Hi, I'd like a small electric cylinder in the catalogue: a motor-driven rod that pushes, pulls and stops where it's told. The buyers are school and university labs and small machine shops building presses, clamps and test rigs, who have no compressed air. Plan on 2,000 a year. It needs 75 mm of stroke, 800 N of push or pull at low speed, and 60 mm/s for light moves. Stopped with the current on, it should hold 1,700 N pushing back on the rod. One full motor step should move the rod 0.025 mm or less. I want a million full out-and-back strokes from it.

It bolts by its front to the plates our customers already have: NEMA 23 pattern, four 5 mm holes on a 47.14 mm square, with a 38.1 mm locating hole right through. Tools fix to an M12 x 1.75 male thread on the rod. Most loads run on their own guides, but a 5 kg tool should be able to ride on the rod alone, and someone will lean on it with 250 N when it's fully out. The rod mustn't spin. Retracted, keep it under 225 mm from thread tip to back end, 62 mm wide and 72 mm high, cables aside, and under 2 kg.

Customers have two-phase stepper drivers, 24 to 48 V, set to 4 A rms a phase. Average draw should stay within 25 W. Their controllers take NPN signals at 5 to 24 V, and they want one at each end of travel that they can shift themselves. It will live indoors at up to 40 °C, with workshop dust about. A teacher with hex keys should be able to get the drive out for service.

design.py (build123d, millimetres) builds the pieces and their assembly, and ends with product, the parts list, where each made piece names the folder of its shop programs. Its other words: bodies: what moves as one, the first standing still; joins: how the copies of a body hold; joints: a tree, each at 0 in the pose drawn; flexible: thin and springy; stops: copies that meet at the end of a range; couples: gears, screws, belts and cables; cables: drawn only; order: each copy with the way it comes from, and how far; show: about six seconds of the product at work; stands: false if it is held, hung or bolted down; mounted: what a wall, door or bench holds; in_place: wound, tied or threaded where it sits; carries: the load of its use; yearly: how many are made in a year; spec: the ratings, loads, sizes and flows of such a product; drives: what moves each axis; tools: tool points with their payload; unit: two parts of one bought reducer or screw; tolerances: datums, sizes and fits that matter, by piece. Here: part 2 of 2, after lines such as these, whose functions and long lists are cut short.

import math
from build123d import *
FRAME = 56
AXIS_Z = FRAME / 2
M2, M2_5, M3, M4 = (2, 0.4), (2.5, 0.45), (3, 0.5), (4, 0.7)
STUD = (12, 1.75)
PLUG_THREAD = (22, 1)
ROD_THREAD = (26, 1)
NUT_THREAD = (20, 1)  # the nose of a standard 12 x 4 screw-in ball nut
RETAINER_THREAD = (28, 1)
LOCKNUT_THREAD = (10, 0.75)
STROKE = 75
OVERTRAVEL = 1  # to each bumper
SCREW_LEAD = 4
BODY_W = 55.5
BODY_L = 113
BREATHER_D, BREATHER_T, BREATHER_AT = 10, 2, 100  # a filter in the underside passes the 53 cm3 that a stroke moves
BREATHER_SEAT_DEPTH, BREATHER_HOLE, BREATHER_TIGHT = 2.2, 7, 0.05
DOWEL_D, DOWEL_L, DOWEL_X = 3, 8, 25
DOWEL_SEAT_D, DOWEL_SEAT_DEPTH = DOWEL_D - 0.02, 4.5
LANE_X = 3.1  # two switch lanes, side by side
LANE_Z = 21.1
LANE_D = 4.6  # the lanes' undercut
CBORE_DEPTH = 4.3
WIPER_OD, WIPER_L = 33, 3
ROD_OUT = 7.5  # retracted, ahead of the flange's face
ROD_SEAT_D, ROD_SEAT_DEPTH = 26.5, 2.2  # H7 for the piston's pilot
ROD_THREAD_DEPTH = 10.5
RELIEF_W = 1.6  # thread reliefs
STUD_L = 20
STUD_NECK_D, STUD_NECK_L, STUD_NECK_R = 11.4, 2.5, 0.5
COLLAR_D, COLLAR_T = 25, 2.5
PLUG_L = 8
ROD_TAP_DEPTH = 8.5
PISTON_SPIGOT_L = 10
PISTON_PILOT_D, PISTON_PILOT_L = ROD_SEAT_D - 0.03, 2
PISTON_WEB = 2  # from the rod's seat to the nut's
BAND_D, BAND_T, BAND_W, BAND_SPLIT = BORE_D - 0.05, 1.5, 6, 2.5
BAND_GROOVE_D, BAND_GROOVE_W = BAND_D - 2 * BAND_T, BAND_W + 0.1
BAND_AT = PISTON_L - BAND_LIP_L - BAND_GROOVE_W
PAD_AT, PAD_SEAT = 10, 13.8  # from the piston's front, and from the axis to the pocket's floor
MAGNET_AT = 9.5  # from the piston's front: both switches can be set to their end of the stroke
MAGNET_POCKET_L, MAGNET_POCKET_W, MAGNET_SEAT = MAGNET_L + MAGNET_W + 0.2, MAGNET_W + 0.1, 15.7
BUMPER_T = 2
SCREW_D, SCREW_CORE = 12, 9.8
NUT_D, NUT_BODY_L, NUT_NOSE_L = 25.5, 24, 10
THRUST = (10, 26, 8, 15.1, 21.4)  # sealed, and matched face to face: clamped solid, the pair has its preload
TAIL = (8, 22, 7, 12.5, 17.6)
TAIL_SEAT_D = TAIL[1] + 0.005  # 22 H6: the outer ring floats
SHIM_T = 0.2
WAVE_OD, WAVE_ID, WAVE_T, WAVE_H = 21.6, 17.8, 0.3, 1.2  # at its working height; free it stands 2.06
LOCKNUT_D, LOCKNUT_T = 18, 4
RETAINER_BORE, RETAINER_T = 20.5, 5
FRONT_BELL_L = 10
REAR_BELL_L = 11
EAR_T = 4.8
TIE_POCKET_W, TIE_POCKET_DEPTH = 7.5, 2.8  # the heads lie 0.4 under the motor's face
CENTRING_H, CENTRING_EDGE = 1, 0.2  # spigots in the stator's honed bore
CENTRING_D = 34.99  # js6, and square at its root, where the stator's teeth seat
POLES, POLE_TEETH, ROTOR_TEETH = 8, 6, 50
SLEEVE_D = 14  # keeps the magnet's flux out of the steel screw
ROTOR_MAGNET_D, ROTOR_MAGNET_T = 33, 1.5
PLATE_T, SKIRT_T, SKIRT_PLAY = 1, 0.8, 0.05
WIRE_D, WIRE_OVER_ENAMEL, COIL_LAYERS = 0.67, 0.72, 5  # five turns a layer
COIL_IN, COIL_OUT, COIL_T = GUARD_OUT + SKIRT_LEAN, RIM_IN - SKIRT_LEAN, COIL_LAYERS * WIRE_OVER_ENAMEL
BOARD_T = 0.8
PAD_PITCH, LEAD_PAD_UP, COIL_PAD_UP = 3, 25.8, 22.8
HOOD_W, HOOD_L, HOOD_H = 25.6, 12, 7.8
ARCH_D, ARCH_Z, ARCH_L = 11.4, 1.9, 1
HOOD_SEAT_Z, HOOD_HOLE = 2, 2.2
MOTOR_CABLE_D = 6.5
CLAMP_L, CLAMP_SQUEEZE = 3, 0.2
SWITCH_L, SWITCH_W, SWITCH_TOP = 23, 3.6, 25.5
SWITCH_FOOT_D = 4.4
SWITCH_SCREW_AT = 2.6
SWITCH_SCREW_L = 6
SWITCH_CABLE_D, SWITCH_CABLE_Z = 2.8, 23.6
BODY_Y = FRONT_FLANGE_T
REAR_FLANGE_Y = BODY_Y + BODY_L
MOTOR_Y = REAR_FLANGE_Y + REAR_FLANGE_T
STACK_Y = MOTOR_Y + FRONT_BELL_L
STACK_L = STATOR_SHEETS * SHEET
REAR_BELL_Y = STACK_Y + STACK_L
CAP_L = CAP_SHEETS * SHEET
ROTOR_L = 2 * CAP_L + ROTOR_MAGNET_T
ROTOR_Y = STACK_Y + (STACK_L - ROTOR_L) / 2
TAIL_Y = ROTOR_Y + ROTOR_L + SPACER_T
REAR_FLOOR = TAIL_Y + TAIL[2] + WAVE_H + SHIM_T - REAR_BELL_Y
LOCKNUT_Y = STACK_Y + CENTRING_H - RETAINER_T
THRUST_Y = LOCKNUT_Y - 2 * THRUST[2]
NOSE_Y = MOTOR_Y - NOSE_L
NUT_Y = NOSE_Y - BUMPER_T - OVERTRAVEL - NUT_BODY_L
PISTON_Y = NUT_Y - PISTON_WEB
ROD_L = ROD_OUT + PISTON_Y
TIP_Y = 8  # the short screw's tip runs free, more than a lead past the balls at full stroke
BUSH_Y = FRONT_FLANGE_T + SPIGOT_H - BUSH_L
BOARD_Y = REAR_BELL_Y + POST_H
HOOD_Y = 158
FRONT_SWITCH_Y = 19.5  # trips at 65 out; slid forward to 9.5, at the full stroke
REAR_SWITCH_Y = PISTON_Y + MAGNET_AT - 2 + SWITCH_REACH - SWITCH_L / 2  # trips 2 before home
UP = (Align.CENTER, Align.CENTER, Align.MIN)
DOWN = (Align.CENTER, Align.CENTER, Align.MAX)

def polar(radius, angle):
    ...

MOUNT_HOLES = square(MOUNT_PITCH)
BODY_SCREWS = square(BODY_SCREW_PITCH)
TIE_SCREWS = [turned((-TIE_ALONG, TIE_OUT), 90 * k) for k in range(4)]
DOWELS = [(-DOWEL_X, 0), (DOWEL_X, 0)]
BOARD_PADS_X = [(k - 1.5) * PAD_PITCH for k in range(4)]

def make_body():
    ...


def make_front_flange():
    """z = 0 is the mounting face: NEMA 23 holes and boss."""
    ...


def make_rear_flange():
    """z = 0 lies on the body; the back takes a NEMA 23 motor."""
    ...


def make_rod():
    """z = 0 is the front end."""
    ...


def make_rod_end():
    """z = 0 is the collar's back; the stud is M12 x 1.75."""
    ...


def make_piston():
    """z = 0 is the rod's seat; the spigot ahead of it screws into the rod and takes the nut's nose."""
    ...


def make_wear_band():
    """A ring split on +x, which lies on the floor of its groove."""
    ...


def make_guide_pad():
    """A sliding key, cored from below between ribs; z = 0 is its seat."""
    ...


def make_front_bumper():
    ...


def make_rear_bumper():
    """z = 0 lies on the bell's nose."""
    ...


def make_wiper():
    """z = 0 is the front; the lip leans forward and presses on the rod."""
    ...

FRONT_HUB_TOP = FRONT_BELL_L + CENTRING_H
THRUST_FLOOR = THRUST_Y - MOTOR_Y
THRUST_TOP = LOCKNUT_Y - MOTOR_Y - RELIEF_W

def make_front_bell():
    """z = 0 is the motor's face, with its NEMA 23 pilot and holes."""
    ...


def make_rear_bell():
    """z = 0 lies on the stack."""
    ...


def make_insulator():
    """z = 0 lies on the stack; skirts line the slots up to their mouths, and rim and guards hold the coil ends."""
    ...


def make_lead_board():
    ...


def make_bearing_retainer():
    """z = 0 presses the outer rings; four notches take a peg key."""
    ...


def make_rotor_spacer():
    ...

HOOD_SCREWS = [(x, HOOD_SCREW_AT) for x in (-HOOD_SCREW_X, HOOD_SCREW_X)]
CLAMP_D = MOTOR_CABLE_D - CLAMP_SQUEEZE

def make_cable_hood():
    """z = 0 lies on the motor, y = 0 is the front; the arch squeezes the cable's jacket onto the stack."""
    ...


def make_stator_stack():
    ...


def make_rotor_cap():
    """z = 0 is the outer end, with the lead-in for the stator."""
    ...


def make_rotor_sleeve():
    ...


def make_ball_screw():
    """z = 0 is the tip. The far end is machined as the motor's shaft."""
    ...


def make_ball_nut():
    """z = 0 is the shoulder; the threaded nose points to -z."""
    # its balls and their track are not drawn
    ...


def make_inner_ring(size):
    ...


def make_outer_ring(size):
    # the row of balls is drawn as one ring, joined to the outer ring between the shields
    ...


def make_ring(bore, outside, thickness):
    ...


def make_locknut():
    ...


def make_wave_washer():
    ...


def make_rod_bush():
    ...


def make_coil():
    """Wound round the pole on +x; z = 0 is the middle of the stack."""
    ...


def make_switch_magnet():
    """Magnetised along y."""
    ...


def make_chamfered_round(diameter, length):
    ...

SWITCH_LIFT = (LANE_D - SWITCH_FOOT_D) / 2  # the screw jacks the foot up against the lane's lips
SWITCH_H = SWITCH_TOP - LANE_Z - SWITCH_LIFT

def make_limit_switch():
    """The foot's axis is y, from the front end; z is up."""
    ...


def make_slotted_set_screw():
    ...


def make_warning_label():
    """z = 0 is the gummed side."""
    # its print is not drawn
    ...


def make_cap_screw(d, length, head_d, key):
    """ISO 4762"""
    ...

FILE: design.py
def make_pan_head_screw(d, length, head_d, head_h):
    """ISO 7045"""
    with BuildPart() as screw:
        Cylinder(head_d / 2, head_h, align=UP)
        fillet(screw.edges().sort_by(Axis.Z)[-1], head_h / 2)
        Cylinder(d / 2, length, align=DOWN)
        chamfer(screw.edges().sort_by(Axis.Z)[0], 0.12 * d)
        with BuildSketch(Plane.XY.offset(head_h)):
            Rectangle(d, d / 4)
            Rectangle(d / 4, d)
        extrude(amount=-0.6 * head_h, mode=Mode.SUBTRACT)
    return screw.part


# ---------------------------------------------------------------- assembly
def rearward(y, across=(0, 0)):
    """A piece's z points toward the motor; across is a place in such a piece's x and y."""
    return Location((-across[0], y, AXIS_Z + across[1]), (90, 180, 0))


def forward(y, across=(0, 0)):
    return Location((-across[0], y, AXIS_Z + across[1]), (90, 0, 0))


def upright(x, y, up):
    return Location((x, y, AXIS_Z + up))


if __name__ == "__main__":
    m4_screw = make_cap_screw(4, 12, 7, 3)
    tie_screw = make_pan_head_screw(3, 35, 5.6, 2.4)
    hood_screw = make_pan_head_screw(2, 5, 4, 1.6)
    dowel, rotor_cap = make_chamfered_round(DOWEL_D, DOWEL_L), make_rotor_cap()
    insulator, coil, pad = make_insulator(), make_coil(), make_guide_pad()
    thrust_inner, thrust_outer = make_inner_ring(THRUST), make_outer_ring(THRUST)
    switch, switch_screw = make_limit_switch(), make_slotted_set_screw()
    thrust_places = [rearward(THRUST_Y + k * THRUST[2]) for k in range(2)]
    switch_places = [(-LANE_X, FRONT_SWITCH_Y), (LANE_X, REAR_SWITCH_Y)]
    assembly = Compound(children=[
        rearward(BODY_Y) * make_body(),  # Body-1
        upright(0, BODY_Y + BREATHER_AT, BREATHER_SEAT_DEPTH - BREATHER_T - BODY_W / 2) * make_chamfered_round(BREATHER_D + BREATHER_TIGHT, BREATHER_T),  # Breather-1
        upright(BODY_W / 2, BODY_Y + BODY_L / 2, 0) * Rot(0, 90, 90) * make_warning_label(),  # Warning label-1
        *[forward(BODY_Y + DOWEL_SEAT_DEPTH, at) * dowel for at in DOWELS],  # Dowel
        *[rearward(REAR_FLANGE_Y - DOWEL_SEAT_DEPTH, at) * dowel for at in DOWELS],  # Dowel
        rearward(0) * make_front_flange(),  # Front flange-1
        rearward(BUSH_Y) * make_rod_bush(),  # Rod bush-1
        rearward(BUSH_Y - WIPER_L) * make_wiper(),  # Wiper-1
        rearward(REAR_FLANGE_Y) * make_rear_flange(),  # Rear flange-1
        *[forward(CBORE_DEPTH, at) * m4_screw for at in BODY_SCREWS],  # Flange screw
        *[rearward(MOTOR_Y - CBORE_DEPTH, at) * m4_screw for at in BODY_SCREWS],  # Flange screw
        *[rearward(MOTOR_Y + EAR_T, at) * m4_screw for at in MOUNT_HOLES],  # Motor screw
        *[upright(x, y, LANE_Z + SWITCH_LIFT) * switch for x, y in switch_places],  # Limit switch
        *[upright(x, y + SWITCH_SCREW_AT, LANE_Z - LANE_D / 2 + SWITCH_SCREW_L + 0.04) * switch_screw for x, y in switch_places],  # Switch screw
        rearward(MOTOR_Y) * make_front_bell(),  # Front bell-1
        rearward(NOSE_Y) * make_rear_bumper(),  # Rear bumper-1
        *[place * thrust_outer for place in thrust_places],  # Thrust bearing outer ring
        rearward(LOCKNUT_Y) * make_bearing_retainer(),  # Bearing retainer-1
        rearward(STACK_Y) * make_stator_stack(),  # Stator stack-1
        forward(STACK_Y) * insulator,  # Insulator-1
        rearward(REAR_BELL_Y) * insulator,  # Insulator-2
        *[rearward(STACK_Y + STACK_L / 2) * Rot(Z=90 + 360 / POLES * k) * coil for k in range(POLES)],  # Coil
        rearward(BOARD_Y) * make_lead_board(),  # Lead board-1
        rearward(REAR_BELL_Y) * make_rear_bell(),  # Rear bell-1
        rearward(TAIL_Y) * make_outer_ring(TAIL),  # Rear bearing outer ring-1
        rearward(TAIL_Y + TAIL[2]) * make_wave_washer(),  # Wave washer-1
        rearward(TAIL_Y + TAIL[2] + WAVE_H) * make_ring(15, 21, SHIM_T),  # Rear shim-1
        *[forward(MOTOR_Y + TIE_POCKET_DEPTH, at) * tie_screw for at in TIE_SCREWS],  # Tie screw
        upright(0, HOOD_Y, FRAME / 2) * make_cable_hood(),  # Cable hood-1
        *[upright(x, HOOD_Y + y, FRAME / 2 + HOOD_SEAT_Z) * hood_screw for x, y in HOOD_SCREWS],  # Hood screw
        rearward(TIP_Y) * make_ball_screw(),  # Ball screw-1
        *[place * thrust_inner for place in thrust_places],  # Thrust bearing inner ring
        rearward(LOCKNUT_Y) * make_locknut(),  # Locknut-1
        rearward(ROTOR_Y) * make_rotor_sleeve(),  # Rotor sleeve-1
        rearward(ROTOR_Y) * rotor_cap,  # Rotor cap-1
        rearward(ROTOR_Y + CAP_L) * make_ring(SLEEVE_D + 0.1, ROTOR_MAGNET_D, ROTOR_MAGNET_T),  # Rotor magnet-1
        forward(ROTOR_Y + ROTOR_L) * rotor_cap,  # Rotor cap-2
        rearward(ROTOR_Y + ROTOR_L) * make_rotor_spacer(),  # Rotor spacer-1
        rearward(TAIL_Y) * make_inner_ring(TAIL),  # Rear bearing inner ring-1
        rearward(NUT_Y) * make_ball_nut(),  # Ball nut-1
        rearward(PISTON_Y) * make_piston(),  # Piston-1
        rearward(PISTON_Y + BAND_AT + (BAND_GROOVE_W - BAND_W) / 2) * Rot(Z=-45) * make_wear_band(),  # Wear band-1
        *[upright(side * PAD_SEAT, PISTON_Y + PAD_AT, 0) * Rot(0, side * 90, 90) * pad for side in (1, -1)],  # Guide pad
        upright(0, PISTON_Y + MAGNET_AT, MAGNET_SEAT) * make_switch_magnet(),  # Switch magnet-1
        rearward(PISTON_Y - BUMPER_T) * make_front_bumper(),  # Front bumper-1
        rearward(-ROD_OUT) * make_rod(),  # Rod-1
        rearward(-ROD_OUT) * make_rod_end(),  # Rod end-1
    ])


# ---------------------------------------------------------------- product
def copies(name, first, last=None):
    """Copies 1 to first, or first to last."""
    return [f"{name}-{k}" for k in (range(first, last + 1) if last else range(1, first + 1))]


def thread(size, male, start, end):
    return {"male": male, "d": size[0], "pitch": size[1], "from": list(start), "to": list(end)}


def axial_thread(size, male, z0, z1):
    return thread(size, male, (0, 0, z0), (0, 0, z1))


def put(names, way, travel):
    return {"put": [names] if isinstance(names, str) else names, "from": way, "travel": travel}


def lead(diameter, finish, points, start, end):
    """A cable through (x, y, height over the axis), leaving along start and arriving along end."""
    spots = [Vector(x, y, AXIS_Z + up) for x, y, up in points]
    ways = [Vector(start), *((b - a).normalized() + (c - b).normalized() for a, b, c in zip(spots, spots[1:], spots[2:])), Vector(end)]
    return {"d": diameter, "finish": finish, "through": [["frame", list(p), list(w.normalized())] for p, w in zip(spots, ways)]}


FRONT, BACK, TOP, BELOW = [0, -1, 0], [0, 1, 0], [0, 0, 1], [0, 0, -1]
BALL_SCREW_SET = "ball screw and screw-in nut 12 x 4, nose M20 x 1, C7, axial play 0.05, thread 112 long, ends machined, 4.4 kN"
THRUST_BEARING = "angular contact ball bearing 7000-2RS, 10 x 26 x 8, sealed, matched face to face"
STATOR_UNIT = "stator core for a NEMA 23 hybrid stepper motor, 56 x 35 x 23.5, 8 poles, interlocked, bore honed H6, painted outside"
ROTOR_UNIT = "rotor for a NEMA 23 hybrid stepper motor, 34.9 x 9 x 20.5, 50 teeth, N38SH magnet, on a non-magnetic sleeve, ground and varnished"
ROTOR = ["Rotor sleeve-1", "Rotor cap-1", "Rotor magnet-1", "Rotor cap-2"]
SILVER = "silver anodised aluminium"
HOLDING_TORQUE = 1.2  # N m, with 100 turns a phase and both phases at 4 A
RUNNING_TORQUE = 0.9  # N m at low speed, microstepped at 4 A rms, in the weakest place of a step
DRAG_TORQUE = 0.05  # N m: seals, preload, wiper and guides
SCREW_EFFICIENCY = 0.9
THRUST_PER_TORQUE = 2000 * math.pi * SCREW_EFFICIENCY / SCREW_LEAD  # N for each N m
HOLDING_THRUST = round(HOLDING_TORQUE * THRUST_PER_TORQUE, -1)  # N
STALL_THRUST = round((RUNNING_TORQUE - DRAG_TORQUE) * THRUST_PER_TORQUE, -1)  # N, where the moving rod loses steps
WORKING_THRUST = 800  # N at low speed, two thirds of the stall; it falls as the speed rises
PHASE_OHMS, PHASE_AMPS = 0.38, 4  # 12 W in all: the varnished winding rises 55 to 70 K, of the 80 that class B allows
CABLE_UP = FRAME / 2 + CLAMP_D / 2
JACKET_END_Y = HOOD_Y + CLAMP_L + 1
CORE_D = 1.5
# A+, A-, B+, B-: colour, and lower or upper in the jacket; the white-striped cores are drawn pale
CORES = [("red plastic", -1), ("#e08a8a plastic", 1), ("green plastic", 1), ("#9ad0a0 plastic", -1)]
COIL_END_Y = REAR_BELL_Y + PLATE_T + COIL_T


def cable_core(k):
    """From the jacket's end down through the rear bell's window to its pad."""
    finish, level = CORES[k]
    x = BOARD_PADS_X[k]
    return lead(CORE_D, finish, [(0.35 * x, JACKET_END_Y, CABLE_UP + 0.7 * level), (x, BOARD_Y, LEAD_PAD_UP)], BACK, (0, 2, -1))


def over_coils(angle, radius, y):
    x, up = polar(radius, angle)
    return x, y, up


def round_axis(angle, rise):
    """The way anticlockwise round the axis at angle, rising toward the back."""
    x, up = polar(1, angle + 90)
    return x, rise, up


def crossover(angle, radius):
    """Winding wire from the coil at angle to the next of its phase, ahead of the coil between them."""
    face = STACK_Y - PLATE_T - COIL_T
    points = [over_coils(angle + 22.5 * k, radius, face - (0.8 if 0 < k < 4 else 0)) for k in range(5)]
    return lead(WIRE_D, "copper", points, round_axis(angle, -0.3), round_axis(angle + 90, 0.3))


def on_pad(pad):
    """Where a winding's end lies soldered on the lead board's back."""
    return BOARD_PADS_X[pad], BOARD_Y + BOARD_T + WIRE_D / 2, COIL_PAD_UP


def winding_end(pad, angle, radius, lift):
    """Winding wire from the coil at angle, behind the lead board, to its pad."""
    side = 1 if angle < 90 else -1
    run = [over_coils(a, radius, BOARD_Y + BOARD_T + lift) for a in (angle + side * 14, 90 - side * 21)]
    x, rise, up = round_axis(angle, side * 0.8)
    return lead(WIRE_D, "copper", [over_coils(angle, radius, COIL_END_Y), *run, on_pad(pad)], (side * x, side * rise, side * up), (-side, -0.5, 1))


product = {
    "name": "NEMA 23 ball screw electric cylinder, 75 mm stroke",
    "yearly": 2000,
    "pieces": {
        "Body": {"folder": "body", "material": "aluminium 6063-T6", "finish": SILVER},
        "Front flange": {"folder": "front_flange", "material": "aluminium 6061-T6", "finish": SILVER},
        "Rear flange": {"folder": "rear_flange", "material": "aluminium 6061-T6", "finish": SILVER},
        "Rod": {"folder": "rod", "material": "stainless steel 304", "finish": "chrome",
                "threads": [axial_thread(PLUG_THREAD, False, 0, ROD_TAP_DEPTH), axial_thread(ROD_THREAD, False, ROD_L - ROD_THREAD_DEPTH, ROD_L - ROD_SEAT_DEPTH)]},
        "Rod end": {"folder": "rod_end", "material": "stainless steel 303", "finish": "stainless steel",
                    "threads": [axial_thread(PLUG_THREAD, True, RELIEF_W, PLUG_L), axial_thread(STUD, True, -COLLAR_T - STUD_L, -COLLAR_T - STUD_NECK_L)]},
        "Piston": {"folder": "piston", "material": "aluminium 6061-T6", "finish": "aluminium",
                   "threads": [axial_thread(ROD_THREAD, True, -PISTON_SPIGOT_L, -PISTON_PILOT_L - RELIEF_W), axial_thread(NUT_THREAD, False, -PISTON_SPIGOT_L, PISTON_WEB)]},
        "Wear band": {"folder": "wear_band", "material": "acetal (POM)", "finish": "white plastic"},
        "Wiper": {"folder": "wiper", "material": "TPU", "finish": "black rubber"},
        "Guide pad": {"folder": "guide_pad", "material": "acetal (POM)", "finish": "white plastic"},
        "Front bumper": {"folder": "front_bumper", "material": "TPU", "finish": "#8c3222 plastic"},
        "Rear bumper": {"folder": "rear_bumper", "material": "TPU", "finish": "#8c3222 plastic"},
        "Front bell": {"folder": "front_bell", "material": "aluminium A380", "finish": "black paint",
                       "threads": [axial_thread(RETAINER_THREAD, False, THRUST_TOP + RELIEF_W, FRONT_HUB_TOP)]},
        "Rear bell": {"folder": "rear_bell", "material": "aluminium A380", "finish": "black paint"},
        "Bearing retainer": {"folder": "bearing_retainer", "material": "free-cutting steel 11SMnPb30", "finish": "blackened steel",
                             "threads": [axial_thread(RETAINER_THREAD, True, 0, RETAINER_T)]},
        "Rotor spacer": {"folder": "rotor_spacer", "material": "aluminium 6061-T6", "finish": "aluminium"},
        "Insulator": {"folder": "insulator", "material": "PA6-GF30", "finish": "white plastic"},
        "Lead board": {"folder": "lead_board", "material": "FR4", "finish": "green plastic"},
        "Cable hood": {"folder": "cable_hood", "material": "PA6", "finish": "black plastic"},
        "Stator stack": {"bought": STATOR_UNIT, "material": "electrical steel M400-50A", "finish": "#242222 paint", "grams": 215},
        "Rotor cap": {"bought": ROTOR_UNIT, "material": "electrical steel M400-50A", "finish": "grey steel", "grams": 55},
        "Rotor magnet": {"bought": ROTOR_UNIT, "material": "neodymium magnet", "finish": "nickel", "grams": 8},
        "Rotor sleeve": {"bought": ROTOR_UNIT, "material": "stainless steel 303", "finish": "stainless steel", "grams": 15},
        "Ball screw": {"bought": BALL_SCREW_SET, "material": "bearing steel", "finish": "bright steel", "grams": 112,
                       "threads": [axial_thread((SCREW_D, SCREW_LEAD), True, 0, THRUST_Y - TIP_Y), axial_thread(LOCKNUT_THREAD, True, LOCKNUT_Y - TIP_Y - 0.5, ROTOR_Y - TIP_Y)]},
        "Ball nut": {"bought": BALL_SCREW_SET, "material": "bearing steel", "finish": "grey steel", "grams": 86,
                     "threads": [axial_thread((SCREW_D, SCREW_LEAD), False, 0, NUT_BODY_L), axial_thread(NUT_THREAD, True, -NUT_NOSE_L, -RELIEF_W)]},
        "Thrust bearing outer ring": {"bought": THRUST_BEARING, "material": "bearing steel", "finish": "bright steel", "grams": 13},
        "Thrust bearing inner ring": {"bought": THRUST_BEARING, "material": "bearing steel", "finish": "bright steel", "grams": 6},
        "Rear bearing outer ring": {"bought": "BEARING 608"},
        "Rear bearing inner ring": {"bought": "BEARING 608"},
        "Rear shim": {"bought": "shim ring 15 x 21 x 0.2, steel, DIN 988", "material": "steel strip, cold rolled", "finish": "steel", "grams": 0.3},
        "Locknut": {"bought": "slotted bearing locknut KM0, M10 x 0.75, DIN 981", "material": "steel", "finish": "blackened steel", "grams": 4,
                    "threads": [axial_thread(LOCKNUT_THREAD, False, 0, LOCKNUT_T)]},
        "Wave washer": {"bought": "wave spring washer for bearing 608, 21.6 x 17.8 x 0.3, 30 N", "material": "spring steel", "finish": "bright steel", "grams": 0.3, "flexible": True},
        "Coil": {"bought": "enamelled copper wire 0.67 mm, class B, 25 turns of the stepper motor winding, 4 A", "material": "copper", "finish": "copper", "grams": 6.1},  # drawn as one block
        "Rod bush": {"bought": "wrapped composite bush 30 x 34 x 10", "material": "mild steel strip with sintered bronze and PTFE lining", "finish": "tin-plated steel", "grams": 15},
        "Breather": {"bought": "sintered bronze air filter disc 10 x 2, 40 micron", "material": "sintered bronze", "finish": "bronze", "grams": 0.9},
        "Warning label": {"bought": "self-adhesive polyester label 60 x 25 x 0.2, printed: WARNING: NO BRAKE. Without current a vertical load runs back and can crush a hand. Give it a brake or counterweight of its own.",
                          "material": "polyester film", "finish": "#f2c230 plastic", "grams": 0.4},
        "Switch magnet": {"bought": "block magnet 4 x 3 x 1.5, magnetised along its length, neodymium N35", "material": "neodymium magnet", "finish": "nickel", "grams": 0.14},
        "Limit switch": {"bought": "magnetic cylinder sensor for a round groove, NPN, normally open, 5 to 24 V 0.2 A", "material": "PBT", "finish": "#d6d7cf plastic", "grams": 1.5,
                         "threads": [thread(M2_5, False, (0, SWITCH_SCREW_AT, SWITCH_H), (0, SWITCH_SCREW_AT, -SWITCH_FOOT_D / 2))]},
        "Switch screw": {"bought": "slotted set screw M2.5 x 6", "material": "stainless steel 304", "finish": "stainless steel", "grams": 0.2,
                         "threads": [axial_thread(M2_5, True, 0, -SWITCH_SCREW_L)]},
        "Flange screw": {"bought": "ISO4762 M4x12", "finish": "stainless steel"},
        "Motor screw": {"bought": "ISO4762 M4x12", "finish": "zinc steel"},
        "Dowel": {"bought": "ISO2338 3x8"},
        "Tie screw": {"bought": "ISO7045 M3x35", "finish": "blackened steel"},
        "Hood screw": {"bought": "ISO7045 M2x5", "finish": "blackened steel"},
    },
    "bodies": {
        "frame": ["Body-1"],
        "rotor": ["Ball screw-1", *copies("Thrust bearing inner ring", 2), "Locknut-1", *ROTOR, "Rotor spacer-1", "Rear bearing inner ring-1"],
        "rod": ["Rod-1", "Rod end-1", "Piston-1", "Ball nut-1", "Wear band-1", *copies("Guide pad", 2), "Switch magnet-1", "Front bumper-1"],
    },
    "joins": [
        ["Rod bush-1", "Front flange-1", "press"], ["Wiper-1", "Front flange-1", "press"],
        ["Breather-1", "Body-1", "press"], ["Warning label-1", "Body-1", "glue"], *[[pin, "Body-1", "press"] for pin in copies("Dowel", 4)],
        ["Rear bumper-1", "Front bell-1", "press"], ["Front bumper-1", "Rod-1", "press"],
        ["Wear band-1", "Piston-1", "snap"], *[[pad, "Piston-1", "press"] for pad in copies("Guide pad", 2)], ["Switch magnet-1", "Piston-1", "glue"],
        ["Rotor sleeve-1", "Ball screw-1", "press"], ["Rear bearing inner ring-1", "Ball screw-1", "press"],
        *[[coil, insulator, "tie"] for coil in copies("Coil", POLES) for insulator in copies("Insulator", 2)],
        ["Lead board-1", "Insulator-2", "glue"],  # on the posts, located by the pegs
        ["Bearing retainer-1", "Front bell-1", "glue"], ["Locknut-1", "Ball screw-1", "glue"],  # threadlocker
        ["Ball nut-1", "Piston-1", "glue"], ["Rod-1", "Piston-1", "glue"], ["Rod end-1", "Rod-1", "glue"],  # threadlocker
        *[[screw, "Rear flange-1", "glue"] for screw in copies("Motor screw", 4)],  # threadlocker, of a grade that a hex key undoes
    ],
    "joints": [
        {"name": "stroke", "type": "slide", "on": "frame", "moves": "rod", "at": [0, 0, AXIS_Z], "axis": FRONT, "range": [-OVERTRAVEL, STROKE + OVERTRAVEL]},
        {"name": "rotor", "type": "hinge", "on": "frame", "moves": "rotor", "at": [0, MOTOR_Y, AXIS_Z], "axis": BACK},
    ],
    "stops": [
        {"joint": "stroke", "at": -OVERTRAVEL, "between": ["Ball nut-1", "Rear bumper-1"]},
        {"joint": "stroke", "at": STROKE + OVERTRAVEL, "between": ["Front bumper-1", "Rod bush-1"]},
    ],
    "couples": [{"follows": "rotor", "drive": "stroke", "ratio": 360 / SCREW_LEAD, "between": ["Ball screw-1", "Ball nut-1"], "unit": True}],
    "drives": [{"joint": "stroke", "by": ["Stator stack-1", "Rotor cap-1"], "rated": WORKING_THRUST, "peak": STALL_THRUST, "speed": 60, "brake": False}],
    "tools": [{"on": "Rod end-1", "at": [0, -ROD_OUT - COLLAR_T, AXIS_Z], "payload_kg": 5}],  # an unguided tool (heavier loads run on a guide of their own)
    # Motor supply: an outside microstepping driver, 24 to 48 V, 4 A rms a phase, which the machine's stop button cuts. Its four cores (0.5 mm2) reach J1
    #   of the lead board; J2 feeds phase A (four coils in series, wound in alternate senses, 0.38 ohm) and phase B (the four between them).
    #   Current limit and fuse belong to the driver; the winding bears the full current for good. Without current the screw runs back under load.
    # Sensor supply: 5 to 24 V, 0.2 A from the controller. Each limit switch has a three-core lead: brown plus, blue 0 V, black to an NPN input.
    # All three leads are 500 mm long with free ends; only their first stretch is drawn
    "cables": [
        lead(MOTOR_CABLE_D, "black rubber", [(0, JACKET_END_Y, CABLE_UP), (0, HOOD_Y - ARCH_L, CABLE_UP), (0, 146.8, 37.5), (0, 142.2, 52), (0, 141.8, 67), (0, 144, 79)], FRONT, (0, 1, 4)),
        *[cable_core(k) for k in range(4)],
        lead(WIRE_D, "copper", [(BOARD_PADS_X[1], COIL_END_Y - 0.5, COIL_IN + WIRE_D / 2), (BOARD_PADS_X[1], BOARD_Y + BOARD_T, COIL_IN + WIRE_D / 2), on_pad(1)],
             BACK, TOP),  # phase A starts on the top coil, and passes under the board's edge
        *[crossover(angle, COIL_IN + 1) for angle in (0, 270, 180)], winding_end(0, 180, COIL_IN + 1, 0.7),
        winding_end(3, 45, COIL_OUT - 1, 0.7), *[crossover(angle, COIL_OUT - 1.2) for angle in (315, 225, 135)], winding_end(2, 135, COIL_OUT - 1, 1.6),  # phase B
        lead(SWITCH_CABLE_D, "#b9babc plastic", [(-LANE_X, FRONT_SWITCH_Y + SWITCH_L, SWITCH_CABLE_Z), (-LANE_X, 65, 24.8), (-LANE_X, 91, 28.4), (-LANE_X, 104.5, 31.6), (-LANE_X, 118, 37),
                                                 (-LANE_X, 130, 46), (-LANE_X, 142, 57.5), (-LANE_X, 157.5, 75.5)], BACK, (0, 5, 6)),
        lead(SWITCH_CABLE_D, "#b9babc plastic", [(LANE_X, REAR_SWITCH_Y + SWITCH_L, SWITCH_CABLE_Z), (LANE_X, 119.2, 26.9), (LANE_X, 122.5, 31.2), (LANE_X, 128.5, 36), (LANE_X, 137, 44),
                                                 (LANE_X, 143.7, 53), (LANE_X, 149, 64), (LANE_X, 153.5, 77.5)], BACK, (0, 1, 3)),
    ],
    "order": [
        {"group": "stator", "steps": [
            {"put": ["Stator stack-1"]}, put("Insulator-1", FRONT, 15), put("Insulator-2", BACK, 15),
            {"put": copies("Coil", POLES), "in_place": "wound"},  # trickle varnish then fixes the turns and carries their heat
            put("Lead board-1", BACK, 5)]},
        {"group": "rod", "steps": [
            {"put": ["Piston-1"]}, put("Wear band-1", BACK, 10), put("Guide pad-1", [1, 0, 0], 10), put("Guide pad-2", [-1, 0, 0], 10), put("Switch magnet-1", TOP, 10),
            put("Rod-1", FRONT, 12), put("Front bumper-1", FRONT, 100), put("Rod end-1", FRONT, 12)]},
        {"group": "drive", "steps": [
            {"put": ["Front bell-1"]},
            put(["Thrust bearing outer ring-1", "Thrust bearing inner ring-1"], BACK, 30), put(["Thrust bearing outer ring-2", "Thrust bearing inner ring-2"], BACK, 20),
            put("Bearing retainer-1", BACK, 10), put("Rear bumper-1", FRONT, 10),  # the retainer is tightened solid on the outer rings
            put(["Ball screw-1", "Ball nut-1"], FRONT, 60), put("Locknut-1", BACK, 40),  # the nut never leaves its screw; a tube backs the inner rings
            put(ROTOR, BACK, 35), put("Rotor spacer-1", BACK, 15), put(["Rear bearing outer ring-1", "Rear bearing inner ring-1"], BACK, 10),
            put("@stator", BACK, 40), put("Wave washer-1", BACK, 10), put("Rear shim-1", BACK, 10), put("Rear bell-1", BACK, 15),
            put(copies("Tie screw", 4), FRONT, 40),  # the rotor goes in unmagnetised, and is magnetised in the closed motor
            # the cable's cores are soldered to the board before the rear bell goes on
            put("Cable hood-1", TOP, 10), put(copies("Hood screw", 2), TOP, 15),
            put("@rod", FRONT, 115)]},  # the piston is screwed onto the nut's nose
        {"group": "front", "steps": [{"put": ["Front flange-1"]}, put("Wiper-1", BACK, 15), put("Rod bush-1", BACK, 12)]},
        {"put": ["Body-1"]}, put("Breather-1", BELOW, 5), put(copies("Dowel", 2), FRONT, 10), put(copies("Dowel", 3, 4), BACK, 10),
        put("Rear flange-1", BACK, 10), put(copies("Flange screw", 5, 8), BACK, 20),
        put("@drive", BACK, 165), put(copies("Motor screw", 4), BACK, 55),
        put("@front", FRONT, 45), put(copies("Flange screw", 4), FRONT, 20),
        put("Limit switch-1", FRONT, 50), put("Limit switch-2", FRONT, 115), put(copies("Switch screw", 2), TOP, 10),
        put("Warning label-1", [1, 0, 0], 10),
    ],
    "show": [{"move": {"stroke": STROKE}, "seconds": 2}, {"move": {"stroke": STROKE / 3}, "seconds": 1.4}, {"move": {"stroke": 2 * STROKE / 3}, "seconds": 0.8}, {"move": {"stroke": 0}, "seconds": 1.8}],
    "tolerances": {  # these keep the rotor in the middle of its air gap
        "Front bell": {"datums": [[FRAME / 2 - 1, 0, FRONT_BELL_L], [THRUST[1] / 2, 0, THRUST_FLOOR + THRUST[2]]],
                       "features": [{"at": [THRUST[1] / 2, 0, THRUST_FLOOR + THRUST[2]], "size": "H6"},
                                    {"at": [0, 0, FRONT_BELL_L + CENTRING_H / 2], "d": CENTRING_D, "size": "js6", "position": 0.02}]},
        "Rear bell": {"datums": [[FRAME / 2 - 1, 0, 0], [TAIL_SEAT_D / 2, 0, REAR_FLOOR / 2]],
                      "features": [{"at": [TAIL_SEAT_D / 2, 0, REAR_FLOOR / 2], "size": [-0.005, 0.008]},
                                   {"at": [0, 0, -CENTRING_H / 2], "d": CENTRING_D, "size": "js6", "position": 0.02}]},
    },
    "stands": False,
    "mounted": ["Front flange-1"],
    "carries": [{"on": ["Rod end-1"], "newtons": WORKING_THRUST, "way": BACK}],
    "spec": {
        "size": [FRAME, REAR_BELL_Y + REAR_BELL_L + ROD_OUT + COLLAR_T + STUD_L, FRAME + HOOD_H],
        "grams": 1590,
        "mates": [["Front flange-1", "NEMA 23"], ["Rod end-1", "M12"]],
        "loads": [{"on": "Rod end-1", "newtons": WORKING_THRUST, "way": FRONT}, {"on": "Rod end-1", "newtons": HOLDING_THRUST, "way": BACK},
                  {"on": "Rod end-1", "newtons": 250, "way": [0, 0, -1]}],  # pull, the most that the motor holds, and a hand leaning on the stud
        "volts": 48,
        "watts": 25,  # 12 in the windings, the iron's loss and the work
    },
}
